Subject: A moving, life-size Tyrannosaurus for outdoor parks

Hello,

We fit out dinosaur parks and need an animatronic T-rex as the main attraction on a visitors' path. We expect to buy 30 a year. It is a middle-priced product: it has to look right from a few metres, but parks do compare prices.

It should be about 11 m from snout to tail tip and stand on its own two feet, with no prop in sight. Nothing may rise above 5 m at any point of the show, and nothing may swing further than 3.5 m from the centre line, where the fence stands. Feet and scenery go on a 6 x 4 m concrete slab that takes M20 anchors. The whole figure must stay under 2 tonnes and travel by open truck in sections of at most 6 m.

We want the body to heave a little, and the head to turn at least 15° each way and nod at least 12° each way. The mouth should open at least 45° in under a second. The eyes should blink, the arms and tail should move, and the flank should breathe. No joint may show a gap or machinery.

It plays ten hours a day in heat, sun and heavy rain. Shows go on in wind up to 10 m/s. It must stand through 25 m/s, which our site engineer takes as 6 kN from the side at hip height.

Our control cabinet stands beside it and supplies 24 V, 3 kW steady and 260 A for one second, through one cable. If the power fails, nothing may drop. A fitter must be able to reach the motors without cutting the hide.

Please tell us what you would propose.

Regards,
Park Projects

**Design reasoning**

**What the brief loads and what it limits**

Two loads rule the design. The first is the weight of a long neck and head ahead of two legs. I estimate 8,600 N m about the hips with the body level, and 2,330 N m about the neck's nodding axis. The second is the gale: 6 kN at 3.1 m tips with 18.6 kN m. A figure of 1.44 t on a base 2.2 m wide resists with only 14.1 kN x 1.1 m = 15.5 kN m, so it has to be anchored. Eight M20 anchors hold the base frame.

**Two legs that carry everything**

Each leg is a mitred column of 150 x 150 x 5 tube in S355. Half the gale on one leg, taken as a free cantilever, gives 3 kN x 2.65 m / 136 cm³ = 58 MPa. The left foot stands 1.3 m behind the hips, which adds bending and twist. I estimate 165 MPa there. A 120 mm tube of the same wall has only 85 cm³ and would see about 1.6 times as much.

Each leg ends in a 300 x 300 x 20 flange. Eight M20 bolts go up into it from inside the scenic rock, whose two halves slide away.

**Carrying the head without a huge motor**

Driving 8,600 N m directly is wasteful, because nearly all of it is dead weight. A counterweight at the rear end of the body truss, 0.8 m behind the hips, would need 5,900 / (9.81 x 0.8) = 750 kg and would break the 2 t limit. Springs weigh far less. Two tension springs of 16 mm wire stand 590 and 713 mm behind the hips. Stretched by 210 mm at 21.5 N/mm, they bear 4.5 kN x 1.303 m = 5,900 N m. Four springs of 9 mm wire do the same above the neck: 4 x 1.0 kN x 0.44 m = 1,760 N m. A slack steel rope runs through each of these six and keeps it if it breaks.

**Cranks that cannot overtravel**

Air cylinders would need a compressor, and the site offers only 24 V. Screw actuators would do the work, but they rely on limit switches. I use a gearmotor, a crank, a rod and a lever. The crank may turn right round, so the linkage itself sets the travel.

- Body: crank 64 mm, lever 700 mm, ±5°. About 2,700 N m remains after the springs, and the 318 N m motor gives 3,460 N m at mid travel. I estimate 293 N m at the crank in the worst position.
- Nod: crank 107 mm, lever 400 mm, ±15°. About 600 N m remains when level, against 880 N m. The worst position takes an estimated 226 of 245 N m at the crank.
- Head turn: crank 120 mm, lever 340 mm, ±20°. At 12 m/s the wind presses 86 Pa, and on the head's side (4.4 m³ about its post) that is 380 N m, against 500 N m.
- Tail: crank 91 mm, ±15°. The same wind gives 6.7 m³ x 86 Pa = 580 N m, against 660 N m.
- Jaw: a planetary motor, crank 70 mm, lever 150 mm, 55°. With its own spring it needs an estimated 112 N m, against 122 N m.
- Arms and flank: 60 W worm motors. An arm needs about 40 N m and gets 62 N m.

In a 25 m/s gale the tail sees 2.5 kN m, more than its motor's peak of 1.65 kN m. Above 12 m/s the controller therefore parks both yaw cranks on a dead centre. The tail's rod then takes an estimated 9 kN, and it buckles at 23 kN.

The body's rod carries 4,230 N m / 0.7 m = 6 kN in play, and its M20 rod ends are rated at 42.5 kN. The pin bends with 6 kN x 12.5 mm / 785 mm³ = 96 MPa.

**A tail that follows by itself**

Driving every tail joint would hang four more gearmotors of about 20 kg each behind the hips. Only the root is driven. Four further upright pins are free, and flat rubber strips under them centre the tail and let the tip lag. Each knuckle meets the end of the beam before it at 8°. The pins are hard-chromed and run in PTFE-lined bushes with acetal washers, because nobody will grease them under the hide.

**A hide that moves**

Carving each figure by hand would repeat the sculptor's work thirty times a year. Moulds repeat it exactly, so the hide is moulded foam, mostly 30 mm thick, in halves that pull off sideways. The foam is glued to bent hoops of 8 and 10 mm bar.

Foam that ran across a joint would buckle. It stops short of the neck's axes and of each tail pin, and a 2.5 mm stretch skin runs on over the gap. The neck has one slack hide with moulded folds. The tail has a single stocking, and a sleeve joins it to the hips. I estimate 78% stretch at the neck's worst corner and assume the knit bears 100%.

Teeth, claws and spines are moulded foam, since solid resin of that thickness would sink. Eyes and lids are printed. One small sealed motor turns the left lid, and a link turns the right.

**Steelwork at thirty a year**

This volume does not pay for castings. The frame is S355 tube sawn to length, laser-cut plate and turned journals, joined by MIG fillets and primed after welding. The main pivots are bought housed bearings: 70 mm at the hips, 50 mm at neck and tail, 25 mm at the jaw. Each pair of flange bearings has at least 2 mm of end float for the tolerance of the welded stack.

**One cable in**

The cable plugs in at a bracket behind the right foot, under a loose cover. It climbs the right leg to a box in the body, where each motor has its fuse. Leads pass the neck's axes in slack loops. All motors together draw 5 x 19 + 3 x 3.5 + 0.6 = 106 A, or 2.5 kW. The five brakes hang on a rail of their own and take 2.5 A more. If all motors peaked at once, the figure would need 259 + 2.5 = 262 A, and the cabinet gives 260 A. The controller therefore lets only four of the five large motors peak together and holds the fifth to its rated current. That saves 48 - 19 = 29 A and leaves a peak of 233 A.

**Assembly and service**

The base is welded first and the legs are bolted to it. The torso is lowered on to the pelvis with its hip bearings, then come neck, head, jaw and tail. Motors and springs follow. The springs are hooked on slack with body and head hoisted high, then drawn tight by eye bolts. Foam goes on next, then the stretch skins, then arms, legs and toes. On site the skin's laps are glued last.

Zipped hatches open the belly (500 x 420 mm), the left flank (400 x 400 mm) and the skull (300 x 220 mm). A zip in the throat's seam opens the neck.

**Check against the brief**

- Two feet, no prop: met, only the two leg columns reach the base.
- Right from a few metres: to be judged on the first figure.
- Length about 11 m: met, 11.3 m with the head straight.
- Under 5 m high: met, about 4.5 m with body and head fully raised.
- Within 3.5 m of the centre line: met, about 2.75 m with the tail on all its stops.
- Slab 6 x 4 m: met, the scenery covers about 4.9 x 3.2 m.
- Under 2 t: met on estimates of 1.4 to 1.7 t. The first figure must be weighed.
- Sections up to 6 m: met in length, the tail is the longest at 5.3 m. The base with its scenery is 3.2 m wide, which makes it a wide load. Unless you agree to that, the apron must be split. The leg section is over 2.7 m from heel to knee, so I don't promise it through a container door.
- Head ±15° and ±12°: met in travel, ±20° and ±15°. The nod's drive has only 8% in hand by estimate and is to be tested.
- Mouth 45° in under a second: met in travel, 55° in half a turn at 50 rpm, 0.6 s. The torque margin is thin and is to be tested. At that speed 112 N m takes 590 W from a 370 W motor. Its peak torque and heat have to be worked out, and the controller must never hold the jaw to rated current.
- Body, blink, arms, tail and breathing: met in travel. The body's drive, too, has only 8% in hand by estimate and is to be tested.
- No gaps: to be tested, as the knit's stretch is assumed.
- Play at 10 m/s: met by calculation, up to 12 m/s on rated torque. Speeding up the tail in that wind draws on the motor's short peak.
- Standing at 25 m/s: met by calculation if the cranks are parked before the gale, but missed after a power cut, which would prevent that. A standby battery must feed the controller, both yaw drives, their encoders and their brakes until the cranks are parked; its size has to be worked out. The stop button must cut it off too, and a fitter must be able to lock it off, or the tail could swing while he or she works inside. The left leg's stress is to be tested.
- 24 V, 3 kW, 260 A: met by calculation, with 2.6 kW steady and 233 A at peak, brakes included. This rests on the controller's limit of four large motors at peak together.
- Nothing drops: the five large motors have power-off brakes and the small worms lock themselves. Holding with a broken spring is to be tested, once the brakes are worked out for it: without the rear body spring, the crank sees (2,700 + 4,500 x 0.713) x 64 / 697 = 540 N m.
- Reaching the motors: to be tried on the first figure. The free tail pins lie under a glued stocking, which must be peeled.
- Ten hours a day in heat, sun and rain: to be tested, after the fatigue of spring hooks and crank pins has been calculated. Bearings and motors are sealed, and head and belly have drain slots.
- Middle price: not costed. Parts, moulds and labour must be priced before release.

**Open points**

The model that follows doesn't have these changes yet:

- Parking on battery: this holds up the release, as a gale can overload the gears of an unparked tail.
- Wind gauge: needed before release too, since without one the controller can't know when to park.

design.py (build123d, millimetres) builds the pieces and their assembly, and ends with product, the parts list, where each made piece names the folder of its shop programs. Part 1 of 8:

FILE: design.py
import math
from bisect import bisect
from functools import cache
from heapq import nsmallest
from itertools import accumulate, pairwise
from itertools import product as combinations
from typing import NamedTuple

from build123d import *
from build123d.geometry import gp_Dir, gp_Pln, gp_Pnt, gp_Vec
from build123d.topology import SkipClean
from build123d.topology.one_d import BRepBuilderAPI_MakeEdge, BRepBuilderAPI_MakeFace, BRepBuilderAPI_MakeWire


# ---- The axes. x runs forward and the hip shaft stands over the origin. The head's sizes count from the neck's upright shaft.
HIP_Z = 3100
NECK_X = 2300  # neck yaw, ahead of the hips
NECK_TURN = -20  # the head looks to its right
PITCH_X, PITCH_Z = 200, 3250  # neck pitch
JAW_X, JAW_Z = 1360, 2870  # jaw hinge, at the centre of the jaw's round heel so that this slides past the throat
EYE_X, EYE_Y, EYE_Z = 1850, 268, 3325
SHOULDER_X, SHOULDER_Y, SHOULDER_Z = 1900, 570, 2650
ARM_SPLAY = 24  # the forearms point outward
TAIL_PINS = [-1000, -2100, -3100, -4000, -4800]  # upright pivots
PLINTH_H = 450
FOOT_Y = 760  # each foot from the middle
LEG_LEAN = 6.5  # the legs lean in toward the hips

# ---- The hide: foam with its silicone skin.
WALL = 30  # moulded foam weighs as much as 80 of carved foam with its skin
SQUEEZE = 8  # one piece of foam presses into the next, so that no seam gapes
# Where the figure bends, the foam stops short, and the skin alone runs on over the gap: soft rubber, 10 Shore A, in a knit that stretches to twice its length.
SKIN, LAP = 2.5, 50  # it is glued so far onto the foam
RIM_LEAN = 4  # the foam's open ends lean from the pull of its mould


class Form(NamedTuple):
    """Half of a sculpted body, on the +y side of its middle plane."""

    rows: tuple  # rungs in side view: x, z of one edge; x, z of the other; half width; where the width lies, 0 to 1; fullness at each edge
    pitch: tuple  # size of a scale along and across, and its factor at the last row; each scale is flat
    swells: tuple = ()  # muscles, ridges and hollows: reach, height, then the line in side view
    creases: tuple = ()  # depth, then the line in side view
    wrinkle: float = 0  # depth of the ring wrinkles
    plates: tuple = ()  # horny plates: from x, their size, depth of the cracks
    span: tuple = (-math.inf, math.inf)  # the part that is carved, from x to x


def upright(*rows):
    """Rungs from rows of x, lowest z, highest z, half width, z of that width, fullness above and below."""
    return tuple((x, top, x, low, w, (top - mid) / (top - low), above, below) for x, low, top, w, mid, above, below in rows)


def limb(rows, outer=True):
    """Rungs from rows of front x, z, back x, z, half width outside and inside."""
    return tuple((*r[:4], r[4] if outer else r[-1], 0.5, 2.1, 2.1, r[-1]) for r in rows)


TORSO = Form(
    upright((-1330, 2600, 3990, 400, 3250, 2.2, 2.2), (-1250, 2490, 4075, 480, 3250, 2.3, 2.2), (-1000, 2300, 4170, 540, 3250, 2.6, 2.1), (-600, 2070, 4270, 600, 3200, 2.8, 2),
            (-100, 1890, 4320, 670, 3100, 2.8, 2), (200, 1890, 4330, 730, 3050, 2.6, 2), (600, 2050, 4275, 780, 3000, 2.3, 2.3), (1100, 2130, 4165, 780, 3000, 2.2, 2.4),
            (1600, 2210, 4060, 720, 3050, 2.2, 2.3), (2000, 2310, 3980, 660, 3100, 2.2, 2.3), (2250, 2430, 3965, 630, 3130, 2.3, 2.2), (2400, 2560, 3930, 590, 3180, 2.4, 2.2),
            (2520, 2785, 3805, 480, 3230, 2.2, 2.1)),
    (44, 64, 0.8),
    swells=((420, 45, (1740, 3480), (1880, 3200), (1950, 2900)),  # shoulder blade
            (120, 34, (700, 2540), (1100, 2580), (1450, 2540), (1750, 2530)),  # the flank hangs over the belly
            (130, 32, (750, 2760), (1150, 2810), (1500, 2700)),
            (160, 22, (750, 3750), (950, 3250)), (160, 22, (1150, 3750), (1320, 3300)),  # ribs
            (220, 25, (600, 4030), (1400, 3880), (2100, 3740))),
    creases=((26, (780, 2650), (1020, 2680), (1220, 2690), (1420, 2590), (1690, 2560)), (14, (780, 2420), (1200, 2450), (1500, 2450), (1800, 2450)),
             (14, (1290, 3280), (1410, 2900), (1690, 2630)), (12, (1200, 3020), (1330, 2830), (1500, 2690)), (12, (810, 2840), (1050, 2920), (1200, 3100)),
             (12, (1560, 3330), (1500, 3110), (1550, 2900)), (12, (720, 3250), (760, 2950), (740, 2750))),
    wrinkle=9, span=(-990, 2400))

NOSTRIL = ((2670, 2765), (2705, 2675))
HEAD = Form(
    upright((250, 2760, 3990, 560, 3200, 2.1, 2.3), (400, 2785, 4010, 518, 3280, 2.1, 2.3), (620, 2740, 4040, 495, 3300, 2.2, 2.4), (850, 2640, 4045, 470, 3250, 2.2, 2.3),
            (1080, 2680, 3980, 475, 3180, 2.2, 2.3), (1330, 2830, 3835, 500, 3080, 2.3, 3), (1560, 2790, 3690, 490, 2950, 2.5, 4.5), (1800, 2770, 3540, 420, 2900, 2.7, 6),
            (1950, 2700, 3450, 385, 2840, 2.7, 6), (2070, 2520, 3350, 360, 2680, 2.7, 6), (2220, 2445, 3240, 335, 2590, 2.8, 6), (2420, 2420, 3135, 295, 2550, 2.9, 6),
            (2590, 2430, 3025, 235, 2550, 2.9, 6), (2690, 2440, 2925, 165, 2560, 2.7, 6), (2740, 2450, 2820, 90, 2570, 2.4, 5), (2760, 2490, 2700, 20, 2580, 2, 2)),
    (32, 36, 0.62),
    swells=((115, 88, (1690, 3450), (1780, 3480), (1880, 3420), (1965, 3320)),  # brow horn
            (80, 52, (1670, 3450), (1655, 3350), (1670, 3230)),  # bar behind the eye
            (85, 44, (1990, 3300), (2050, 3210), (2140, 3130), (2350, 3025), (2540, 2900)),  # ridge along the snout
            (75, 22, (2040, 3150), (2000, 3030), (1995, 2900)),  # bar before the eye
            (70, 46, (1620, 3530), (1430, 3540), (1340, 3460), (1335, 3310)),  # rim of the temple
            (130, -40, (1490, 3410), (1460, 3250)),  # temple
            (175, -56, (1850, 3310), (1860, 3240)),  # eye socket
            (165, -45, (2170, 2930), (2370, 2830)),  # hollow of the snout
            (150, 45, (1230, 3200), (1420, 3010), (1600, 2930), (1850, 2950)),  # cheek bone
            (80, 10, (2060, 2630), (2200, 2520), (2450, 2490), (2680, 2500)),  # lip
            (28, -30, *NOSTRIL),
            (200, 35, (820, 3730), (1000, 3700)), (190, 32, (800, 3600), (820, 3380), (900, 3150)),  # neck muscles
            (90, -26, (1130, 3450), (1040, 3200), (1000, 2950))),
    creases=((12, (980, 3700), (950, 3400), (980, 3100)), (12, (1290, 3280), (1180, 3260), (1090, 3150)), (7, (1710, 3130), (1800, 3060), (1930, 3040), (2020, 3080))),
    span=(520, math.inf))
# Rows of horny scutes: how many, their width and height, then their line on the hide
HEAD_SCUTES = ((6, 135, 30, (1690, 430, 3480), (1790, 395, 3520), (1900, 360, 3470), (2000, 335, 3370), (2090, 305, 3210)),  # brow
               (8, 100, 18, (2100, 305, 3185), (2200, 300, 3120), (2400, 280, 3025), (2600, 200, 2880)),  # ridge of the snout
               (4, 100, 16, (1680, 435, 3465), (1670, 450, 3350), (1690, 480, 3210)),  # behind the eye
               (4, 75, 9, (2035, 310, 3130), (2005, 345, 3030), (1995, 380, 2890)),  # before the eye
               (6, 70, 14, (1640, 370, 3560), (1450, 420, 3570), (1355, 475, 3480), (1345, 510, 3300)),  # round the temple
               (8, 90, 9, (2075, 365, 2640), (2200, 345, 2530), (2440, 295, 2495), (2620, 220, 2495), (2720, 120, 2505), (2750, 20, 2520)),  # upper lip
               (5, 110, 7, (1450, 540, 2950), (1620, 520, 2890), (1800, 455, 2880), (1980, 385, 2800)))  # edge of the cheek
NOSE_KNOBS = ((2290, 190, 58), (2490, 160, 46), (2640, 140, 38))  # x, length, height
SNOUT_PLATE, PLATE_HIGH, PLATE_JOINT = 74, 6, 3  # the paving of the muzzle
MUZZLE, MUZZLE_REACH = ((2130, 2640), (2420, 2580), (2660, 2680), (2720, 2760)), 165  # it lies along this line in side view
# Rolls of hide: radius, then their line
HEAD_ROLLS = ((15, (1765, 345, 3340), (1785, 345, 3270), (1850, 325, 3245), (1910, 310, 3260), (1935, 310, 3305)),  # the three rings of the lower lid
              (17, (1745, 385, 3290), (1780, 365, 3220), (1860, 340, 3192), (1930, 320, 3210), (1965, 315, 3260)),
              (17, (1740, 410, 3220), (1790, 385, 3160), (1875, 355, 3135), (1955, 335, 3155), (2000, 320, 3210)),
              (16, (2705, 150, 2615), (2660, 190, 2700), (2635, 195, 2775), (2665, 160, 2815), (2710, 125, 2755), (2725, 110, 2650)))  # rim of the nostril

# The neck is one slack hide from chest to skull. Its edges lie in the folds before the shoulder and behind the skull: x, z.
CHEST_EDGE = ((2130, 2360), (2240, 2560), (2290, 2800), (2280, 3080), (2200, 3380), (2120, 3650), (2080, 3980))
SKULL_EDGE = ((860, 2630), (900, 2850), (900, 3100), (850, 3300), (750, 3500), (690, 3720), (690, 4050))
NECK_WAIST, NECK_NET = 430, (13, 11, 60)  # along the head; steps behind it, before it and round one side
NECK = Form((), (36, 36, 1),
            swells=((90, 30, (2500, 3580), (2620, 3400), (2900, 3200)), (85, 32, (2460, 3330), (2700, 3200), (2940, 3060)), (70, 24, (2500, 3090), (2750, 3040), (2950, 2950)),
                    (90, 36, (2370, 2700), (2520, 2890), (2750, 2885), (2950, 2810)), (150, -50, (2440, 2590), (2560, 2710), (2680, 2740))),
            creases=((22, (2445, 3560), (2565, 3365), (2700, 3295), (2880, 3140), (2985, 3025)), (22, (2480, 3220), (2740, 3110), (2880, 3060), (3010, 2915)),
                     (20, (2330, 2740), (2380, 2860), (2470, 2990), (2660, 2980), (2850, 2960), (3005, 2835)), (24, (2290, 2570), (2390, 2685), (2520, 2825), (2750, 2810), (2950, 2740)),
                     (18, (2270, 2470), (2380, 2585), (2500, 2740)), (14, (2720, 3560), (2780, 3400), (2880, 3270)), (14, (2300, 3700), (2370, 3420), (2370, 3150))), wrinkle=7)
SKULL_RIB_X = 750  # under it a flange of the skull's foam runs back to this rib
NECK_GUARD = 90  # the hoops that keep it off springs and crank lie so far under it

JAW = Form(
    upright((890, 2720, 2980, 250, 2850, 2.2, 2.2), (930, 2580, 3120, 380, 2850, 2.6, 2.3), (1040, 2460, 3220, 465, 2850, 3.4, 2.4), (1200, 2375, 3230, 495, 2800, 4.5, 2.5),
            (1380, 2345, 3030, 485, 2740, 6, 2.6), (1560, 2335, 2795, 450, 2680, 8, 2.7), (1800, 2300, 2768, 385, 2650, 8, 2.8), (1950, 2250, 2695, 340, 2580, 8, 2.8),
            (2070, 2210, 2505, 295, 2420, 7, 2.8), (2220, 2165, 2405, 250, 2320, 6, 2.8), (2420, 2115, 2355, 208, 2270, 6, 2.8), (2550, 2130, 2340, 160, 2270, 6, 2.6),
            (2630, 2190, 2335, 90, 2280, 5, 2.3), (2655, 2250, 2320, 20, 2285, 2, 2)),
    (40, 42, 0.65),
    swells=((230, 30, (1220, 2800), (1330, 2650)), (110, -18, (1560, 2560), (1900, 2420)), (55, 14, (1560, 2740), (1850, 2700), (1960, 2610))),
    creases=((8, (1400, 2780), (1600, 2560), (1900, 2380)), (10, (1150, 2500), (1450, 2420), (1850, 2350)), (8, (1120, 3050), (1080, 2800), (1200, 2570))),
    plates=(0, 100, 4))

TAIL = upright((-6280, 2800, 2825, 10, 2812, 2, 2), (-5980, 2895, 3070, 60, 2970, 2, 2.2), (-5680, 2990, 3255, 95, 3100, 2, 2.3), (-5360, 3010, 3365, 125, 3150, 2, 2.3),
               (-5000, 2910, 3345, 155, 3070, 2, 2.4), (-4570, 2840, 3310, 185, 3020, 2, 2.4), (-4050, 2825, 3365, 220, 3030, 2, 2.4), (-3500, 2845, 3490, 260, 3100, 2, 2.4),
               (-3100, 2870, 3640, 295, 3170, 2, 2.4), (-2650, 2885, 3755, 340, 3200, 2.1, 2.4), (-2200, 2860, 3825, 385, 3220, 2.1, 2.4), (-1850, 2790, 3895, 420, 3230, 2.1, 2.3),
               (-1500, 2650, 3990, 455, 3250, 2.2, 2.2), (-1200, 2510, 4060, 470, 3250, 2.2, 2.2), (-1000, 2490, 4070, 470, 3250, 2.2, 2.2))
TAIL_RIDGE = ((110, 26, (-5500, 3130), (-4700, 3040), (-3800, 3070), (-3000, 3120), (-2200, 3070), (-1500, 2850)),)  # the flank ends in a ledge over the pale underside
TAIL_CREASES = ((10, (-5400, 3080), (-4700, 2960), (-3800, 2980), (-3000, 3030), (-2200, 2990), (-1500, 2770)), (18, (-1950, 3600), (-1750, 3420), (-1500, 3350)),
                (18, (-2000, 3300), (-1750, 3200), (-1500, 3170)))
TAIL_HIDE = Form(TAIL, (32, 30, 2.2), TAIL_RIDGE, TAIL_CREASES, 4)
TAIL_GAP, ROOT_GAP = 200, (-1260, -890)  # free of foam: at each pin, and from x to x at the root

DEW_TOE = (85, 50, (-1480, 1190), (-1560, 1040), (-1570, 920))  # inside the left ankle
RIGHT_DEW_TOE = (85, 50, (-70, 1190), (-90, 1040), (-90, 920))
DEWCLAW, DEWCLAW_OUT, DEWCLAW_LEAN = (30, 190, 30), 238, 26
RIGHT_LEG = ((-130, 4200, -420, 4200, 50, 50), (150, 4120, -740, 4100, 290, 100), (350, 3880, -1030, 3860, 430, 200), (470, 3500, -1230, 3500, 520, 250), (590, 3100, -1240, 3150, 570, 250),
             (690, 2730, -1060, 2750, 540, 250), (720, 2380, -740, 2400, 460, 260), (700, 2230, -470, 2250, 400, 270), (680, 2130, -380, 2170, 385, 275), (640, 1950, -440, 1970, 390, 280),
             (560, 1670, -390, 1670, 340, 265), (450, 1360, -270, 1360, 260, 235), (340, 1080, -250, 1080, 240, 225), (340, 830, -280, 830, 265, 250), (440, 600, -230, 600, 290, 280),
             (440, 410, -130, 410, 270, 270))
RIGHT_MUSCLES = ((330, 45, (100, 3500), (350, 2800), (430, 2350)), (200, -35, (-250, 3300), (0, 2600), (150, 2100), (170, 1500)), (280, 40, (-800, 3300), (-560, 2650)),
                 (240, 55, (-110, 2000), (-80, 1750)), (130, 30, (100, 1300), (60, 1150)))
RIGHT_CREASES = ((20, (-400, 2210), (-150, 2270), (60, 2200), (140, 1980)), (16, (-1080, 3050), (-850, 2600), (-550, 2350)))
LEFT_LEG = ((-130, 4200, -420, 4200, 50, 50), (150, 4120, -740, 4100, 290, 100), (370, 3880, -1030, 3860, 430, 200), (530, 3500, -1180, 3500, 520, 250), (700, 3050, -1130, 3120, 570, 250),
            (850, 2600, -880, 2700, 530, 250), (940, 2130, -560, 2350, 440, 270), (830, 1820, -480, 2180, 390, 280), (420, 1520, -560, 2040, 360, 280), (-150, 1320, -760, 1850, 310, 265),
            (-700, 1170, -1120, 1640, 250, 235), (-1060, 1080, -1540, 1480, 235, 225), (-1150, 980, -1760, 1200, 235, 225), (-1140, 820, -1770, 850, 255, 250),
            (-1030, 600, -1700, 600, 290, 280), (-1030, 410, -1600, 410, 270, 270))
LEFT_MUSCLES = ((330, 45, (150, 3500), (480, 2750), (600, 2150)), (200, -35, (-200, 3300), (100, 2600), (200, 2100)), (280, 40, (-750, 3300), (-400, 2650)), (240, 55, (-100, 1800), (-500, 1600)))
LEFT_CREASES = ((16, (-980, 3050), (-720, 2620), (-400, 2330)),)

# The arm, from its shaft. The shoulder's muscle is a part of it, and slides on the chest as the thigh does on the flank.
ARM = ((40, 720, -160, 720, 90, 20), (190, 590, -270, 600, 172, 40), (275, 350, -300, 360, 214, 55), (300, 90, -230, 90, 182, 75), (315, -140, -60, -160, 125, 90), (330, -280, 130, -330, 90, 86),
       (360, -330, 235, -490, 80), (410, -340, 370, -512, 76), (540, -355, 520, -488, 64), (670, -355, 645, -482, 64), (765, -385, 685, -492, 84), (805, -425, 715, -510, 92))
OUTER_ARM, INNER_ARM = (Form(limb(ARM, outer), (32, 44, 0.7), wrinkle=5) for outer in (True, False))
ARM_WALL = 52
ARM_BONE = ((-18, -32.5), (112, -32.5), (290, -420), (620, -420))
KNUCKLE = (760, 46, -467)  # where each of the two fingers leaves the hand
FINGER_DROOP, FINGER_SPREAD = 47, 15
FINGER = Form(limb(((-12, 46, -12, -46, 40), (50, 50, 45, -38, 40), (120, 46, 95, -42, 39), (175, 8, 135, -55, 32), (225, -32, 172, -76, 32), (245, -68, 197, -96, 26))), (14, 20, 1), wrinkle=5)
HAND_CLAW = (24, 105, 32)  # radius at the root, length, how far it curves
# A toe lies on its middle plane: its rungs are seen from above, and its half width is its height. It runs down from the instep into the scoop of the rock.
TOE = Form(upright((90, -120, 120, 600, 0, 2.6, 2.6), (200, -135, 135, 545, 0, 2.6, 2.6), (310, -135, 135, 400, 0, 2.6, 2.6), (430, -130, 130, 260, 0, 2.5, 2.5), (570, -120, 120, 180, 0, 2.4, 2.4),
                   (790, -108, 108, 155, 0, 2.4, 2.4), (910, -65, 65, 100, 0, 2.4, 2.4)), (24, 56, 0.7))
TOE_SCUTES = (12, 135, 10)  # how many, their width and height
TOE_SPREAD, TOE_ROOT = 11, (-70, 105)  # the outer toes turn out so far, and start here
TOE_CLAW = (38, 170, 30)
FEET_X = {-1: 155, 1: -1315}  # right, left

# Teeth: radius at the root, length, curve; then x, y and the way that each leans back, on one side of the mouth
LONG_TOOTH, SHORT_TOOTH, LOWER_TOOTH = (30, 175, 35), (25, 145, 35), (18, 62, 12)
LONG_TEETH = ((2240, 296, 10), (2370, 272, 5), (2590, 205, 0), (2672, 135, -2), (2718, 45, -3))
SHORT_TEETH = ((2065, 330, 25), (2145, 312, 18), (2485, 244, 2))
LOWER_TEETH = ((2290, 190), (2360, 178), (2430, 160), (2495, 138), (2555, 108), (2595, 66), (2615, 22))
ROOT = 5  # teeth and spines are bedded so deep in the foam
THROAT_R, THROAT_Y, THROAT_ARC, THROAT_WALL, THROAT_WEB = 240, 370, (-22, 44), 15, 50  # the curtain at the back of the mouth; its webs start so far from the hinge
SPINE, NECK_SPINE, TAIL_SPINE = (30, 100, 45), (30, 125, 70), (26, 80, 36)  # radius at the root, height, how far the tip is raked back
BACK_SPINES, NECK_SPINES = range(700, 2000, 210), (-80, 210, 540, 850)
TAIL_SPINES = (-1550, -1850, -2400, -2650, -2900, -3350, -3600, -3850, -4200, -4400, -4600, -4980, -5150, -5320, -5490)
EYE_R, LID_R, LID_WALL = 75, 80, 3
TORSO_HATCH, SKULL_HATCH = (1085, 3020, 400, 400), (1410, 3460, 300, 220)  # on the left: x, z, length, height
BELLY_HATCH = (-150, 500, 420)  # a fitter stands in it to reach the hip, the tail's drive and the junction box: x, length, width
HATCH_SQUEEZE = 3
HEAD_DRAIN, SNOUT_DRAIN_X, CHIN_DRAIN_X = (30, 10, 120), 2685, 2420  # slots in the seams: before the palate, and at the jaw's lowest place

# The plinth: a lumpy apron over the base frame, and a rock round each foot
APRON = ((2480, -500), (2400, 600), (2050, 1290), (700, 1400), (-700, 1480), (-1950, 1400), (-2230, 700), (-2250, -400), (-2050, -1270), (-700, -1340), (500, -1480), (1500, -1500), (2150, -1260))
APRON_H = 130
# Its heaps and folds: reach, height, then the line seen from above
LUMPS = ((270, 190, (-1400, -380), (-750, -330)), (230, 150, (-1950, -600), (-1540, -700)), (170, 110, (-560, -640), (-620, -480)), (170, 80, (-560, -1130), (-420, -1270)), (240, 120, (-2000, 0), (-1650, -50)),
         (250, 170, (1720, -640), (2100, -720)), (260, 140, (1500, 0), (2150, 150)), (180, 55, (1380, -1330), (1480, -1170)), (190, 80, (2050, -1150), (2330, -800)),
         (120, 60, (-300, -1290), (250, -1330)), (200, 90, (300, 100), (900, 250)), (280, 150, (1000, 1000), (1450, 650)), (240, 110, (130, 1150), (250, 600)),
         (160, 90, (2050, 850), (2250, 550)), (150, 70, (-2080, 950), (-2030, 450)), (130, 70, (-1550, -1200), (-1420, -1050)))
# The rock's rim on one side, from the toes round to the heel: x, y, height over the paving
ROCK = ((1210, 130, 470), (1120, 420, 440), (880, 560, 400), (600, 520, 435), (330, 440, 510), (0, 375, 575), (-260, 315, 630), (-460, 125, 700))
ROCK_RIM, ROCK_FLARE = 40, 35
SCOOP_Z, SCOOP_RAMP = 300, (220, 440)  # the floor under the toes, and from x to x the slope down to it from the heel
PLINTH_WALL, PLINTH_RIBS = 20, 250  # ribs at this pitch take a foot's load down
ANCHOR_WELL, SOCKET_WELL = 90, (-1250, -750)  # a cover lifts out over each anchor, and between these x over the motion socket

# ---- Bought units, from their data sheets
# Pillow block UCP214
HIP_BEARING_H = 79.4  # shaft height
HIP_BEARING_L = 266  # length of the foot
HIP_BEARING_A = 72  # width of the foot
HIP_BEARING_E = 210  # bolt spacing
HIP_BEARING_HOLE = 25  # bolt slot width
HIP_BEARING_SLOT = 30  # bolt slot length
HIP_BEARING_G = 27  # foot thickness at the bolts
HIP_BEARING_TOP = 156  # height in all
HIP_BEARING_BODY = 48  # width of the housing round the bearing
HIP_BEARING_BORE = 70  # shaft diameter
HIP_BEARING_SEAT = 125  # ball seat of the insert
HIP_BEARING_B = 74.6  # inner ring's length
HIP_BEARING_SHORT = 30.2  # inner ring from the middle to its short end
HIP_BEARING_BO = 30  # insert's outer ring width
HIP_BEARING_RIM = 86  # inner ring's outside
HIP_BEARING_GRUB = 12  # two grub screws, 120 degrees apart
HIP_BEARING_KEY = 6  # hexagon key for them
HIP_BEARING_END = 12  # grub screws from the long end

# Flanged bearing unit UCFL210
PIVOT_BEARING_A = 197  # length of the flange
PIVOT_BEARING_W = 115  # width of the flange
PIVOT_BEARING_E = 157  # bolt spacing
PIVOT_BEARING_HOLE = 19  # bolt hole
PIVOT_BEARING_G = 16  # flange thickness
PIVOT_BEARING_HUB = 40  # height of the housing
PIVOT_BEARING_I = 22  # height of the bearing's middle
PIVOT_BEARING_BORE = 50  # shaft diameter
PIVOT_BEARING_SEAT = 90  # ball seat of the insert
PIVOT_BEARING_B = 51.6  # inner ring's length
PIVOT_BEARING_SHORT = 19  # inner ring from the middle to its short end
PIVOT_BEARING_BO = 24  # insert's outer ring width
PIVOT_BEARING_RIM = 62.5  # inner ring's outside
PIVOT_BEARING_GRUB = 10  # two grub screws, 120 degrees apart
PIVOT_BEARING_KEY = 5  # hexagon key for them
PIVOT_BEARING_END = 9  # grub screws from the long end

# Flanged bearing unit UCFL205
JAW_BEARING_A = 130  # length of the flange
JAW_BEARING_W = 68  # width of the flange
JAW_BEARING_E = 99  # bolt spacing
JAW_BEARING_HOLE = 16  # bolt hole
JAW_BEARING_G = 14  # flange thickness
JAW_BEARING_HUB = 27  # height of the housing
JAW_BEARING_I = 16  # height of the bearing's middle
JAW_BEARING_BORE = 25  # shaft diameter
JAW_BEARING_SEAT = 52  # ball seat of the insert
JAW_BEARING_B = 34.1  # inner ring's length
JAW_BEARING_SHORT = 14.3  # inner ring from the middle to its short end
JAW_BEARING_BO = 17  # insert's outer ring width
JAW_BEARING_RIM = 33.7  # inner ring's outside
JAW_BEARING_GRUB = 6  # two grub screws, 120 degrees apart
JAW_BEARING_KEY = 3  # hexagon key for them
JAW_BEARING_END = 5  # grub screws from the long end

# Pillow block UCP204
SMALL_BEARING_H = 33.3  # shaft height
SMALL_BEARING_L = 127  # length of the foot
SMALL_BEARING_A = 38  # width of the foot
SMALL_BEARING_E = 95  # bolt spacing
SMALL_BEARING_HOLE = 13  # bolt slot width
SMALL_BEARING_SLOT = 18  # bolt slot length
SMALL_BEARING_G = 14  # foot thickness at the bolts
SMALL_BEARING_TOP = 65  # height in all
SMALL_BEARING_BODY = 26  # width of the housing round the bearing
SMALL_BEARING_BORE = 20  # shaft diameter
SMALL_BEARING_SEAT = 47  # ball seat of the insert
SMALL_BEARING_B = 31  # inner ring's length
SMALL_BEARING_SHORT = 12.7  # inner ring from the middle to its short end
SMALL_BEARING_BO = 17  # insert's outer ring width
SMALL_BEARING_RIM = 28.2  # inner ring's outside
SMALL_BEARING_GRUB = 6  # two grub screws, 120 degrees apart
SMALL_BEARING_KEY = 3  # hexagon key for them
SMALL_BEARING_END = 4.8  # grub screws from the long end

# Rod end M20, ISO 12240-4
LARGE_ROD_END_D = 20  # bore in the ball (H7)
LARGE_ROD_END_TH = 20  # thread
LARGE_ROD_END_B = 25  # ball width
LARGE_ROD_END_C = 18  # eye width
LARGE_ROD_END_HEAD = 46  # eye diameter
LARGE_ROD_END_BALL = 34.93  # ball diameter
LARGE_ROD_END_H = 77  # ball's centre to the end of the shank
LARGE_ROD_END_TL = 33  # thread length
LARGE_ROD_END_NECK = 27.5  # shank diameter
LARGE_ROD_END_AF = 30  # hexagon across flats
LARGE_ROD_END_HEX = 10  # hexagon length

# Rod end M12, ISO 12240-4
SMALL_ROD_END_D = 12  # bore in the ball (H7)
SMALL_ROD_END_TH = 12  # thread
SMALL_ROD_END_B = 16  # ball width
SMALL_ROD_END_C = 12  # eye width
SMALL_ROD_END_HEAD = 30  # eye diameter
SMALL_ROD_END_BALL = 22.23  # ball diameter
SMALL_ROD_END_H = 50  # ball's centre to the end of the shank
SMALL_ROD_END_TL = 22  # thread length
SMALL_ROD_END_NECK = 17.5  # shank diameter
SMALL_ROD_END_AF = 19  # hexagon across flats
SMALL_ROD_END_HEX = 6.5  # hexagon length

# Worm gearmotor of the eyelids
BLINK_BOX_L = 58  # gearbox length
BLINK_BOX_W = 40  # gearbox width
BLINK_BOX_H = 33  # gearbox height
BLINK_END = 18  # from the shaft to the gearbox's far end
BLINK_MOTOR = 31.5  # motor diameter
BLINK_MOTOR_L = 52  # motor length
BLINK_SHAFT = 8  # output shaft's diameter
BLINK_OUT = 15  # shaft beyond the mounting face
BLINK_FLAT = 7  # shaft across its flat
BLINK_FLAT_L = 12  # length of the flat
BLINK_BACK = 0  # shaft beyond the other side (0 = one shaft end)
BLINK_BOSS = 13  # diameter of the bush round the shaft
BLINK_BOSS_H = 1  # height of that bush
BLINK_HX = 48  # fixing holes, along the gearbox
BLINK_HY = 30  # fixing holes, across
BLINK_SCREW = 4  # fixing thread, metric coarse
BLINK_DEEP = 6  # depth of the thread
BLINK_PLUG, BLINK_PLUG_L, BLINK_PLUG_Y = 8, 10, 10.5  # on the motor's end

# Circlip DIN 471, 22 x 1.2
CIRCLIP_T = 1.2  # ring thickness
CIRCLIP_LUG = 4.2  # height of the lugs, across the ring
CIRCLIP_B = 2.8  # ring's width opposite the gap
CIRCLIP_HOLE = 2  # plier holes
CIRCLIP_WIDE = 4  # width of a lug, along the ring
CIRCLIP_GROOVE = 21  # groove diameter
CIRCLIP_GAP = 3.6  # gap between the lugs, fitted

# ---- The steel frame. A tube's section is its width, height and wall.
SIDES = (-1, 1)  # right, left
BASE_TUBE, END_TUBE, BASE_L, BASE_W = (150, 100, 4), (60, 100, 3), 3660, 2200
ANCHOR_PLATE, ANCHOR_HOLE = (90, 20), 22  # for M20 anchors in the concrete
ANCHORS = ((BASE_L / 2 - END_TUBE[0] - ANCHOR_PLATE[0] / 2, BASE_W / 2 - 60), (600, FOOT_Y + (BASE_TUBE[0] + ANCHOR_PLATE[0]) / 2))
FLANGE, FLANGE_T, FLANGE_PITCH = 300, 20, 115  # eight M20 bolts go up into each foot, from inside its rock
FLANGE_BOLTS = [(i * FLANGE_PITCH, j * FLANGE_PITCH) for i in (-1, 0, 1) for j in (-1, 0, 1) if i or j]
LEAD_SLOT, LEAD_AT = 40, (-58, -112)  # the motion cable lies in an open slot of the flanges, so that it stays with the leg when the figure is lifted off
FOOT_PILOT = ((35, FLANGE_T), (33, FLANGE_T + 10))  # it leads the leg's flange on to its bolts
DECK, DECK_PANELS, JOIST = (735, 1360, 12), 4, (40, 40, 2)  # plywood under the belly, for a fitter and his ladder
SOCKET_X = -820  # the motion socket, behind the right rock
SOCKET, SOCKET_FLANGE, SOCKET_SCREWS, EARTH_X = (86, 72), (124, 84), (110, 65), -76
COLUMN = (150, 150, 5)  # 165 MPa in a wind of 25 m/s
LEG_BENDS = {-1: ((20, 1100), (250, 2150)), 1: ((-1400, 1200), (400, 2000))}  # ankle and knee
PELVIS, PELVIS_L, GUSSET = (200, 150, 5), 1160, 130
OUTRIGGER, OUTRIGGER_ENDS = (100, 140, 4), (790, -760)
BODY_LUG_FOOT = (64, 100)  # it spreads the lug's twist along the walls of the tie
HIP_PAD = (280, 80, 25)
HIP_TUBE, HIP_BEARING_Y = (90, 90, 5), 330
CHORD, WEB = (50, 50, 3), (40, 40, 3)
TRUSS_Y, TRUSS_LOW, TRUSS_HIGH = 200, 3170, 3540
STATIONS = (-800, 0, 700, 1400, 2100)
THIN_PLATE, PLATE, MID_PLATE, THICK_PLATE = 6, 10, 15, 20
YOKE_TUBE, YOKE_GAP = (120, 80, 6), 10  # the upright posts of neck and tail
YAW_SLANT = 5.5  # their rods run outward, so that the cranks clear the truss
BEAM, BEAM_ENDS = (80, 80, 5), (150, 1880)  # the neck beam runs on into the skull; stay, motor plates and jaw bridge bear on its walls
BRIDGE_TUBE = (60, 60, 5)  # across under the beam, it takes each stroke of the jaw
SPRING_BAR_D, SPRING_BAR_X, SPRING_BAR_Z, NECK_SPRINGS_Y = 35, 130, 3700, (-254, -172, 172, 254)  # in the yoke, where the hooks rock in their lugs
TENSION_BAR = 35  # on the head's mast, where the eye bolts are pulled straight
LIGHT_TUBE, FLAT_TUBE = (30, 30, 3), (60, 40, 3)
CHEEK_BAR, NOSE_BAR = (1680, 260), (2540, 110, 2640)  # x, half length, z
JAW_HANGER_Y, JAW_SHAFT_D, JAW_SHAFT_L, JAW_ROOT_Y = 200, 28, 506, 188
JAW_SLOPE, JAW_L, CHIN_Y = 33, 1170, 100
JAW_OPEN, JAW_HORN, JAW_SPRING_X, JAW_SPRING_Y = 55, 120, 800, -90
BITE_SLANT = 7  # the jaw's rod leans back to its motor
SPRING_PIN = (16, 90)
TAIL_WIDE, TAIL_HIGH, TAIL_WALL = 60, (120, 120, 60, 60, 60), 3  # the five tail beams; each hinge is as high as the beam before it
TAIL_UNDER, TAIL_END, TAIL_FLEX = 3170, -5500, 8
TAIL_KNUCKLE = (25, 35, 70)  # ahead of its pin, behind it, wide
KNUCKLE_RIM = 6  # the plate between knuckle and beam stands so far out, for a fillet all round
TAIL_PIN_D, TAIL_BUSH = 22, (25, 25)  # PTFE-lined bushes that need no grease, outside and length: 27 MPa at the first hinge, of 60 allowed
THRUST_WASHER, FORK_PLAY, CLIP_PLAY = (22.5, 44, 3), 2, 1.2  # the play takes up the tolerance of the tube between the lugs
STRIP_L, STRIP_T, STRIP_GRIP, CLAMP_T = 180, 25, 40, 8  # the rubber spine, 70 Shore A, lies flat under each tail pin and bends on edge
WIDE_STRIP, NARROW_STRIP = (300, (-125, -48, 48, 125)), (170, (-50, 50))  # width and bolts; they centre the tail with 60 and 11 N m a degree
STRIPS = (WIDE_STRIP, WIDE_STRIP, NARROW_STRIP, NARROW_STRIP)
SLEEVE = (12, 22)  # round each bolt; the clamp squeezes the rubber down to it
ARM_BEARINGS_Y, ARM_HUB, PAD = (260, 370), (40, 50), (220, 130)
PADDLE, PADDLE_Y, PADDLE_Z, PADDLE_ROD = (300, 300), -668, 3000, 10  # its cushion swells the right flank
CUSHION = (330, 330, 50)
BREATH, BREATH_X, BREATH_SLANT = 4.3, 1028, 32  # 40 mm at the flank
RIB_D, STOUT_RIB_D, RIB_BEND = 8, 10, 16
STRINGER_D, STRINGER_PAST, STRINGER_TIGHT = 6, 5, 0.05  # stringers are drawn tight over the hoops, and sink into the foam; those of torso and jaw are as thick as a rib
THIGH_TUBE, THIGH_ARM, THIGH_Y = (60, 40, 2), (40, 80, 3), 290  # the mast in each thigh, outside the leg's middle plane: 85 MPa in a wind of 25 m/s
THIGH_LINE, THIGH_RIB_Z, THIGH_TRUSSED = ((-90, 2300), (-410, 3900)), range(2440, 3900, 330), (2500, 3700)
LID_OPEN, LID_SPAN, LID_LEVER, LID_LEVER_W, BLINK = 28, 84, 50, 14, 60
LID_PIN, LID_STOP_R, LID_EDGES, LID_FRONT, LID_NOTCH = (8, 20), 32, (-28, 69.5), 67, 40
LID_PLATE_X, LID_PLATE_T = EYE_X - 103, 5
LID_MOUNT_T, LID_MOUNT_SCREWS = 3, [(-56, j * 22) for j in SIDES]  # the motor comes out backward on its mount, through the skull hatch
LID_MOTOR_HOLE = 14
LINK_SLEEVE, LINK_WASHER = ((12, 1), (7, 5.4)), (4.3, 9, 0.8)  # the link turns on the sleeve; flange and washer spread the screw's pull on the printed lever
EYE_BAR = 12
BOX, BOX_X, BOX_WALL = (300, 230, 110), 350, 3  # the junction box
BOARD, BOARD_HOLES, BOARD_AT = (150, 70, 1.6), (140, 60), (0, -60)
BOARD_SUPPLY, BOARD_SIGNALS, BOARD_PLUGS = (-58, -26), (-13, -24), [(16.2 * k - 61.7, 25) for k in range(8)]  # pin 1 of each connector
FIT = 0.2  # a shaft in a hole that is welded round it

# Tension springs of oil-tempered wire, 1,500 MPa: wire, outside diameter, coils, free length
# At full stretch they pull 5,900, 1,450 and 560 N, which is 870, 780 and 640 MPa in their hooks.
BODY_SPRING, NECK_SPRING, JAW_SPRING = (16, 116, 31, 680), (9, 76, 56, 629), (6, 48, 67, 480)
BODY_SPRINGS_X, BODY_SPRING_L, NECK_SPRING_L = (-590, -713), 890, 880  # so set, they bear 5,900 of the body's 8,600 N m and 1,750 of the head's 2,330
BODY_HOOK, NECK_HOOK, JAW_HOOK = 25, 38, 24  # from the saddle, tube or bar that a lug is welded to, to the wire of the spring's hook
NECK_SPRING_SLOPE = 4  # seen from the head, the springs keep within 2 degrees of this line through the whole nod
SPRING_SADDLE = (210, OUTRIGGER[0])  # it takes both lugs' pull into the outrigger's side walls
SAFETY_ROPE = 3  # a slack steel rope runs through each body and neck spring, and keeps it if it breaks


class EyeBolt(NamedTuple):
    """DIN 444, threaded up to the eye. It draws a spring tight after it is hooked on slack, and sets the balance."""

    d: float
    length: float
    hole: float
    eye: float
    thick: float
    out: float  # from its seat to the wire of the hook


BODY_EYE, NECK_EYE = EyeBolt(24, 280, 22, 45, 25, 80), EyeBolt(12, 260, 12, 25, 14, 45)  # they take up 159 and 169, for a stretch of 156 and 130 with body and head at their highest


class Housed(NamedTuple):
    """What the frame needs to know of a housed bearing."""

    bore: float
    high: float
    bolts: float
    foot: float
    short: float  # the inner ring's short end, from its middle


UCP214 = Housed(HIP_BEARING_BORE, HIP_BEARING_H, HIP_BEARING_E, HIP_BEARING_G, HIP_BEARING_SHORT)
UCP204 = Housed(SMALL_BEARING_BORE, SMALL_BEARING_H, SMALL_BEARING_E, SMALL_BEARING_G, SMALL_BEARING_SHORT)
UCFL210 = Housed(PIVOT_BEARING_BORE, PIVOT_BEARING_I, PIVOT_BEARING_E, PIVOT_BEARING_G, PIVOT_BEARING_SHORT)
UCFL205 = Housed(JAW_BEARING_BORE, JAW_BEARING_I, JAW_BEARING_E, JAW_BEARING_G, JAW_BEARING_SHORT)
SLIP = 0.03  # turned seats in the bearings' inner rings
END_FLOAT = 2  # between a pair of flange bearings, for the welded stack's tolerance; the grub screws are set last


class Kit(NamedTuple):
    """What the crank drives of one size share."""

    shaft: float
    bore: tuple  # the hollow shaft or hub round it: outside, length
    key: tuple  # DIN 6885: width, height, length, depth in the shaft, depth in the hub
    end_screw: float
    washer: tuple
    screw: float  # four in the gearbox's face
    tapped: float
    circle: float
    pilot: float
    plate: float
    gap: float
    crank: float
    pin: float
    spacer: tuple  # under the rod end; on the large drives it is the pin's own collar
    ball: float  # the rod end's width, reach and length of thread
    reach: float
    thread: float

    @property
    def face(self):
        """The outer face of crank and lever, from the gearbox's face."""
        return self.plate + self.gap + self.crank

    @property
    def pin_hole(self):
        """The large pins are welded in; the small ones are screws."""
        return self.pin if self is SMALL else self.pin + FIT


LARGE = Kit(35, (50, 140), (10, 8, 100, 5, 3.3), 12, (45, 5), 10, 18, 130, 110, PLATE, 10, THICK_PLATE, LARGE_ROD_END_D, (28, 8), LARGE_ROD_END_B, LARGE_ROD_END_H, LARGE_ROD_END_TL)  # worm gearbox NMRV 090
SMALL = Kit(18, (30, 78), (6, 6, 50, 3.5, 2.8), 6, (25, 3), 6, 11, 75, 60, THIN_PLATE, 10, 12, 12, (20, 12), SMALL_ROD_END_B, SMALL_ROD_END_H, SMALL_ROD_END_TL)  # worm gearbox NMRV 040
PLANET = LARGE._replace(shaft=32, bore=(50, 59), key=(10, 8, 50, 5, 3.3), screw=8, tapped=16, circle=108, pilot=90, gap=41, spacer=(28, 21))  # planetary gearbox 120, with a solid shaft
SPIGOT = 3  # a gearbox's pilot and hollow shaft stand so far out of its face
SENSOR, SENSOR_GAP = (27, 10, 8), 2  # the home sensor, under each crank's path
SENSOR_EAR, SENSOR_SCREW = 3, 17  # its ear's thickness, and its screw from the sensing spot


class Drive(NamedTuple):
    """A gearmotor whose crank rocks a lever through a rod. The crank may turn right round, so the linkage itself limits the travel."""

    kit: Kit
    at: Location  # on the joint's axis, in the gearbox's face; x is the lever at mid travel
    lever: float
    crank: float
    motor: tuple  # x, y of the gearbox's shaft; the rod is as long as y
    now: float = 0
    turn: float = 0  # the gearmotor about its shaft

    @property
    def rod(self):
        return abs(self.motor[1])

    @property
    def pins(self):
        """The crank's pin and the lever's."""
        shaft, tip = Vector(self.motor), Vector(self.lever, 0).rotate(Axis.Z, self.now)
        far = (tip - shaft).length
        swing = math.degrees(math.acos((far**2 + self.crank**2 - self.rod**2) / (2 * far * self.crank)))
        return shaft + (tip - shaft).normalized().rotate(Axis.Z, swing) * self.crank, tip

    def heading(self, a, b, z):
        return self.at * Location((a.X, a.Y, z), (0, 0, math.degrees(math.atan2(b.Y - a.Y, b.X - a.X))))

    @property
    def plate_at(self):
        return self.at * Pos(*self.motor)

    @property
    def motor_at(self):
        return self.plate_at * Rot(0, 0, self.turn)

    @property
    def crank_at(self):
        """In the crank's outer face, with x toward its pin."""
        return self.heading(Vector(self.motor), self.pins[0], self.kit.face)

    @property
    def end_at(self):
        """Where the end washer holds the crank in: behind a hollow shaft, or on the hub."""
        return self.crank_at if self.kit is PLANET else self.crank_at * Location((0, 0, SPIGOT - self.kit.face - self.kit.bore[1]), (180, 0, 0))

    @property
    def sensor_at(self):
        return self.motor_at * Pos(0, -self.kit.pilot / 2 - 8, self.kit.plate + self.kit.gap - SENSOR_GAP - SENSOR[2])

    @property
    def lever_at(self):
        return self.heading(Vector(), self.pins[1], self.kit.face)

    def over_pins(self, z=0):
        return [self.at * Pos(p.X, p.Y, self.kit.face + z) for p in self.pins]

    def rod_ends(self, along=0):
        """Each end of the rod, with z toward the other end."""
        z = self.kit.face + self.kit.spacer[1] + self.kit.ball / 2
        return [self.heading(a, b, z) * Rot(0, 90, 0) * Pos(0, 0, along) for a, b in (self.pins, self.pins[::-1])]


def frame(origin, x, z):
    return Location(Plane(origin, x_dir=x, z_dir=z))


def spot(at, *point):
    return (at * Pos(*point)).position


def way(at, *direction):
    return spot(at, *direction) - at.position


FRONT, BACK, LEFT, RIGHT, UP, DOWN = (1, 0, 0), (-1, 0, 0), (0, 1, 0), (0, -1, 0), (0, 0, 1), (0, 0, -1)
TRUSS_SIDE, TRUSS_UNDER, TRUSS_TOP = TRUSS_Y + CHORD[0] / 2, TRUSS_LOW - CHORD[1] / 2, TRUSS_HIGH + CHORD[1] / 2
PELVIS_TOP = HIP_Z - UCP214.high - HIP_PAD[2]
PELVIS_Z = PELVIS_TOP - PELVIS[1] / 2
GUSSET_Y = FOOT_Y - (PELVIS_TOP - PELVIS[1] - PLINTH_H) * math.tan(math.radians(LEG_LEAN)) - COLUMN[0] / 2 / math.cos(math.radians(LEG_LEAN))
YOKE_Y = YOKE_TUBE[0] / 2
POST_TOP = TRUSS_TOP - YOKE_GAP - PLATE - END_FLOAT  # the lower bearing carries the weight, and the upper one floats
COLLAR = YOKE_GAP + THICK_PLATE + UCFL210.high - UCFL210.short  # a journal's shoulder bears on the inner ring
HANGER_X, HANGER_Y = SHOULDER_X - UCP204.high - MID_PLATE - WEB[0] / 2, TRUSS_Y - WEB[0] / 2
SPRING_LINE = Location((SPRING_BAR_X, 0, SPRING_BAR_Z), (0, NECK_SPRING_SLOPE, 0))  # x runs along the neck springs
NECK_SEAT_X, SPRING_BAR_L = NECK_HOOK + NECK_SPRING_L + NECK_EYE.out, 2 * NECK_SPRINGS_Y[-1] + 34
MAST_X = NECK_SEAT_X - FLAT_TUBE[1] / 2
SADDLE_Z = PELVIS_Z + OUTRIGGER[1] / 2
BODY_SPRING_Z = SADDLE_Z + PLATE + BODY_HOOK
BRIDGE_Z = BODY_SPRING_Z + BODY_SPRING_L + BODY_EYE.out
BREATH_Y = -TRUSS_SIDE - MID_PLATE - UCP204.high

HEAD_AT = Location((NECK_X, 0, 0), (0, 0, NECK_TURN))
ROOTS = (Pos(NECK_X, 0, 0), Location((TAIL_PINS[0], 0, 0), (0, 0, 180)))  # the two ends of the truss are alike
POSTS_AT = (HEAD_AT, ROOTS[1])
JAW_AT = HEAD_AT * Pos(JAW_X, 0, JAW_Z) * Rot(0, JAW_SLOPE, 0)
LEG_AT = {side: Pos(0, side * FOOT_Y, PLINTH_H) * Rot(side * LEG_LEAN, 0, 0) * Pos(0, 0, -PLINTH_H) for side in SIDES}
FOOT_AT = {side: Pos(FEET_X[side], side * FOOT_Y, PLINTH_H) for side in SIDES}
ROCKS_AT = [FOOT_AT[side] * Pos(0, 0, APRON_H - PLINTH_H) for side in SIDES]
SHOULDER_AT = {side: Pos(SHOULDER_X, side * SHOULDER_Y, SHOULDER_Z) for side in SIDES}
ARM_AT = {side: SHOULDER_AT[side] * Rot(0, 0, side * ARM_SPLAY) for side in SIDES}
EYE_AT = {side: HEAD_AT * Pos(EYE_X, side * EYE_Y, EYE_Z) for side in SIDES}
STRIPS_AT = [frame((x, 0, TAIL_UNDER - 2 * PLATE), FRONT, DOWN) for x in TAIL_PINS[1:]]
GRIPS_AT = [at * Pos(j * (STRIP_L - STRIP_GRIP) / 2, 0) for at in STRIPS_AT for j in SIDES]
SLEEVES_AT = [at * Pos(0, y) for k, at in enumerate(GRIPS_AT) for y in STRIPS[k // 2][1]]
TAIL_PINS_AT = [frame((x, 0, TAIL_UNDER + high + PLATE + 5), FRONT, DOWN) for x, high in zip(TAIL_PINS[1:], TAIL_HIGH)]
KNUCKLES_AT = [Pos(x, 0, TAIL_UNDER + (high - FORK_PLAY) / 2) for x, high in zip(TAIL_PINS[1:], TAIL_HIGH)]  # each lies on its lower washer
BODY_SEATS = [frame((x, 0, BRIDGE_Z), FRONT, DOWN) for x in BODY_SPRINGS_X]  # of the eye bolts, with z toward the spring
NECK_SEATS = [HEAD_AT * SPRING_LINE * frame((NECK_SEAT_X, y, 0), UP, BACK) for y in NECK_SPRINGS_Y]
BOX_AT = Pos(BOX_X, 0, TRUSS_LOW + CHORD[1] / 2 + BOX_WALL)
SOCKET_OUT = SOCKET_FLANGE[0] / 2 + 20  # from the side of the rail
SOCKET_AT = frame((SOCKET_X, -FOOT_Y - BASE_TUBE[0] / 2 - SOCKET_OUT, 54), LEFT, BACK)
ANCHORS_AT = [Pos(i * x, j * y) for x, y in ANCHORS for i in SIDES for j in SIDES]
DECK_TOP, DECK_SEAMS = BASE_TUBE[1] + DECK[2], [FEET_X[1] + k * DECK[0] for k in range(DECK_PANELS + 1)]

BODY = Drive(LARGE, frame((0, OUTRIGGER[0] / 2, HIP_Z), FRONT, LEFT), STATIONS[2], 64, (697, 400), turn=180)
YAW_AT = frame((0, 0, TRUSS_UNDER - PLATE), LEFT, UP) * Rot(0, 0, -YAW_SLANT)
NECK_YAW = Drive(LARGE, ROOTS[0] * YAW_AT, 340, 120, (322, 600), NECK_TURN, 90)
TAIL_YAW = NECK_YAW._replace(at=ROOTS[1] * YAW_AT, crank=91, now=0)
NECK_PITCH = Drive(LARGE, HEAD_AT * frame((PITCH_X, BEAM[0] / 2, PITCH_Z), UP, LEFT), 400, 107, (385, 400), turn=-90)
BITE = Drive(PLANET, HEAD_AT * frame((JAW_X, BEAM[0] / 2, JAW_Z), FRONT, LEFT) * Rot(0, 0, -BITE_SLANT), 150, 70, (133, -500), -JAW_OPEN / 2)
ARMS = [Drive(SMALL, frame((SHOULDER_X, side * HANGER_Y, SHOULDER_Z), BACK, (0, -side, 0)), 150, 40, (145, -side * 250)) for side in SIDES]
FLANK = Drive(SMALL, frame((BREATH_X, BREATH_Y, TRUSS_HIGH), DOWN, FRONT) * Rot(0, 0, -BREATH_SLANT), 600, 24, (600, 350), BREATH / 2, 90)
WORM_DRIVES, SMALL_DRIVES = [BODY, NECK_YAW, NECK_PITCH, TAIL_YAW], [*ARMS, FLANK]
LARGE_DRIVES = [*WORM_DRIVES, BITE]
PIN_ENDS = [at for drive in LARGE_DRIVES for at in drive.over_pins(drive.kit.spacer[1] + drive.kit.ball)]

HIP_BEARINGS = [Location((0, side * HIP_BEARING_Y, HIP_Z - UCP214.high), (0, 0, 90 + side * 90)) for side in SIDES]
PIVOT_BEARINGS = [*(root * frame((0, 0, z), LEFT, out) for root in ROOTS for z, out in ((TRUSS_UNDER - THICK_PLATE, DOWN), (TRUSS_TOP + THICK_PLATE, UP))),
                  *(HEAD_AT * frame((PITCH_X, side * (YOKE_Y + THICK_PLATE), PITCH_Z), UP, (0, side, 0)) for side in SIDES)]
JAW_BEARINGS = [HEAD_AT * frame((JAW_X, side * (JAW_HANGER_Y + MID_PLATE), JAW_Z), FRONT, (0, side, 0)) for side in SIDES]
JOURNALS_AT = [at * Pos(0, 0, -THICK_PLATE - YOKE_GAP - free) for at, free in zip(PIVOT_BEARINGS, (0, END_FLOAT, 0, END_FLOAT, END_FLOAT, END_FLOAT))]
PADS_AT = [*(frame((SHOULDER_X - UCP204.high, side * (HANGER_Y + PAD[0] / 2), SHOULDER_Z), (0, side, 0), FRONT) for side in SIDES),
           frame((BREATH_X + 40 + PAD[0] / 2, BREATH_Y + UCP204.high, TRUSS_HIGH), FRONT, RIGHT)]
PAD_BEARINGS = [y - HANGER_Y - PAD[0] / 2 for y in ARM_BEARINGS_Y]
SMALL_BEARINGS = [at * Location((x, 0, 0), (0, 0, 90)) for at in PADS_AT for x in PAD_BEARINGS]
LID_MOTOR_AT = HEAD_AT * frame((LID_PLATE_X - LID_MOUNT_T, EYE_Y, EYE_Z), LEFT, FRONT)
LID_MOTOR_SCREWS = [(BLINK_END - BLINK_BOX_L / 2 + i * BLINK_HX / 2, j * BLINK_HY / 2) for i in SIDES for j in SIDES]
LID_LEVER_X = (-90, -86)
LID_PINS = {side: Vector(0, LID_LEVER * math.sin(math.radians(BLINK / 2)), -side * LID_LEVER * math.cos(math.radians(BLINK / 2))) for side in SIDES}
LID_STOP = Vector(0, LID_STOP_R).rotate(Axis.Z, -BLINK / 2 - math.degrees(math.asin((LID_LEVER_W + LID_PIN[0]) / 2 / LID_STOP_R)))
LID_PIN_HOLES = [(-EYE_Y, 0), *((side * (EYE_Y - LID_STOP.X), -side * LID_STOP.Y) for side in SIDES)]  # the right lid's pivot, the stop for open and the stop for shut

LINK_ENDS = [spot(EYE_AT[side], LID_LEVER_X[1], LID_PINS[side].Y, LID_PINS[side].Z) for side in SIDES]
LINK_FRONTS = [frame(end, UP, way(HEAD_AT, *FRONT)) for end in LINK_ENDS]
LINK_WASHERS_AT = [at * seat for seat in (Pos(0, 0, sum(length for _, length in LINK_SLEEVE)), Location((0, 0, LID_LEVER_X[0] - LID_LEVER_X[1]), (180, 0, 0))) for at in LINK_FRONTS]


# ---- Sculpting: rows become a net of scales, and the net becomes a solid.
def smooth(rows, step):
    """Rows at even steps, on curves that pass through the given ones and never overshoot them. step(f) is the step at the fraction f of the way."""
    gaps = [max(math.dist(a[:2], b[:2]), math.dist(a[2:4], b[2:4]), math.dist((a[0], *a[4:5]), (b[0], *b[4:5]))) for a, b in pairwise(rows)]
    rates = [[(v - u) / h for u, v in zip(a, b)] for (a, b), h in zip(pairwise(rows), gaps)]
    slopes = [rates[0], *([2 * p * q / (p + q) if p * q > 0 else 0 for p, q in zip(a, b)] for a, b in pairwise(rates)), rates[-1]]
    marks, spots, out = [0, *accumulate(gaps)], [0], []
    while spots[-1] < marks[-1]:
        spots.append(spots[-1] + step(spots[-1] / marks[-1]))
    for s in (s * marks[-1] / spots[-1] for s in spots):
        k = min(bisect(marks, s), len(gaps)) - 1
        t, h = (s - marks[k]) / gaps[k], gaps[k]
        out.append(tuple(a + t * t * (3 - 2 * t) * (b - a) + t * (1 - t) * h * ((1 - t) * p - t * q) for a, b, p, q in zip(rows[k], rows[k + 1], slopes[k], slopes[k + 1])))
    return out


def arch(row, pitch=None, count=None):
    """Points at even steps over one rung, from edge to edge."""
    ax, az, bx, bz, w, mid, first, second = row[:8]
    fine = []
    for k in range(121):
        c, s = math.cos(k * math.pi / 120), math.sin(k * math.pi / 120) * (k < 120)
        n = first if c > 0 else second
        r = (abs(c) ** n + s**n) ** (-1 / n)
        f = mid - r * c * (mid if c > 0 else 1 - mid)
        fine.append((ax + (bx - ax) * f, w * r * s, az + (bz - az) * f))
    return divided(fine, count or max(round(sum(math.dist(a, b) for a, b in pairwise(fine)) / pitch), 6))


def divided(line, count):
    """The points that divide a line into equal steps."""
    run = [0, *accumulate(math.dist(a, b) for a, b in pairwise(line))]
    spots = [(bisect(run, run[-1] * k / count) - 1, run[-1] * k / count) for k in range(1, count)]
    return [line[0], *(between(line[i], line[i + 1], (s - run[i]) / (run[i + 1] - run[i])) for i, s in spots), line[-1]]


def between(a, b, f):
    return tuple(u + (v - u) * f for u, v in zip(a, b))


def shifted(p, way, by):
    return tuple(u + v * by for u, v in zip(p, way))


def unit(v):
    size = math.hypot(*v) or 1
    return tuple(u / size for u in v)


def laced(net, cut=None):
    """The triangles between neighbouring arches, as (arch, point) pairs. Their edges follow the creases."""
    for k, (p, q) in enumerate(pairwise(net)):
        cost = lambda i, j: math.dist(p[i], q[j]) + 3 * abs(cut[k][i] - cut[k + 1][j]) if cut else 0
        lag = lambda i, j: abs(i / (len(p) - 1) - j / (len(q) - 1)) * len(p)
        i = j = 0
        while i < len(p) - 1 or j < len(q) - 1:
            if j == len(q) - 1 or i < len(p) - 1 and (max(lag(i + 1, j), 1.3), cost(i + 1, j), lag(i + 1, j)) < (max(lag(i, j + 1), 1.3), cost(i, j + 1), lag(i, j + 1) + 1e-6):
                yield (k, i), (k + 1, j), (k, i + 1)
                i += 1
            else:
                yield (k, i), (k + 1, j), (k + 1, j + 1)
                j += 1


def outward(net):
    """The way out of the body at each point of a net."""
    sums = [[(0, 0, 0)] * len(row) for row in net]
    for corners in laced(net):
        a, b, c = (net[k][i] for k, i in corners)
        u, v = shifted(b, a, -1), shifted(c, a, -1)
        for k, i in corners:
            sums[k][i] = shifted(sums[k][i], (u[1] * v[2] - u[2] * v[1], u[2] * v[0] - u[0] * v[2], u[0] * v[1] - u[1] * v[0]), 1)
    sign = math.copysign(1, sum(n[1] for row in sums for n in row))
    return [[unit((sign * x, sign * y * (0 < i < len(row) - 1), sign * z)) for i, (x, y, z) in enumerate(row)] for row in sums]


@cache
def stroke(line):
    points = smooth(line, lambda f: 50) if len(line) > 2 else line
    return list(pairwise(points)), [f(p[k] for p in points) for k in (0, 1) for f in (min, max)]


def toward(line, x, z, reach):
    """The shortest way from x, z to a line in side view, or None beyond reach."""
    legs, (x0, x1, z0, z1) = stroke(line)
    best = None
    if x0 - reach < x < x1 + reach and z0 - reach < z < z1 + reach:
        for (ax, az), (bx, bz) in legs:
            f = min(max(((x - ax) * (bx - ax) + (z - az) * (bz - az)) / ((bx - ax) ** 2 + (bz - az) ** 2), 0), 1)
            way = ax + (bx - ax) * f - x, az + (bz - az) * f - z
            if math.hypot(*way) < reach:
                best, reach = way, math.hypot(*way)
    return best


def swelling(swells, p, n):
    """How far the muscles lift the hide at p. They blend into each other, and die out toward the middle plane."""
    lifts = [height * math.cos(math.pi / 2 * math.hypot(*way) / reach) ** 2 for reach, height, *line in swells if (way := toward(tuple(line), p[0], p[2], reach))]
    return (math.hypot(*(h for h in lifts if h > 0)) + sum(h for h in lifts if h < 0)) * math.sin(math.pi / 2 * min(max(n[1], 0) / 0.45, 1))


def ripple(p, size):
    """An uneven wave between -1 and 1."""
    x, y, z = (v / size for v in p)
    return (math.sin(x + 2 * math.sin(0.7 * z + y)) + math.sin(1.3 * z + 2 * math.sin(0.6 * x - 0.8 * y))) / 2
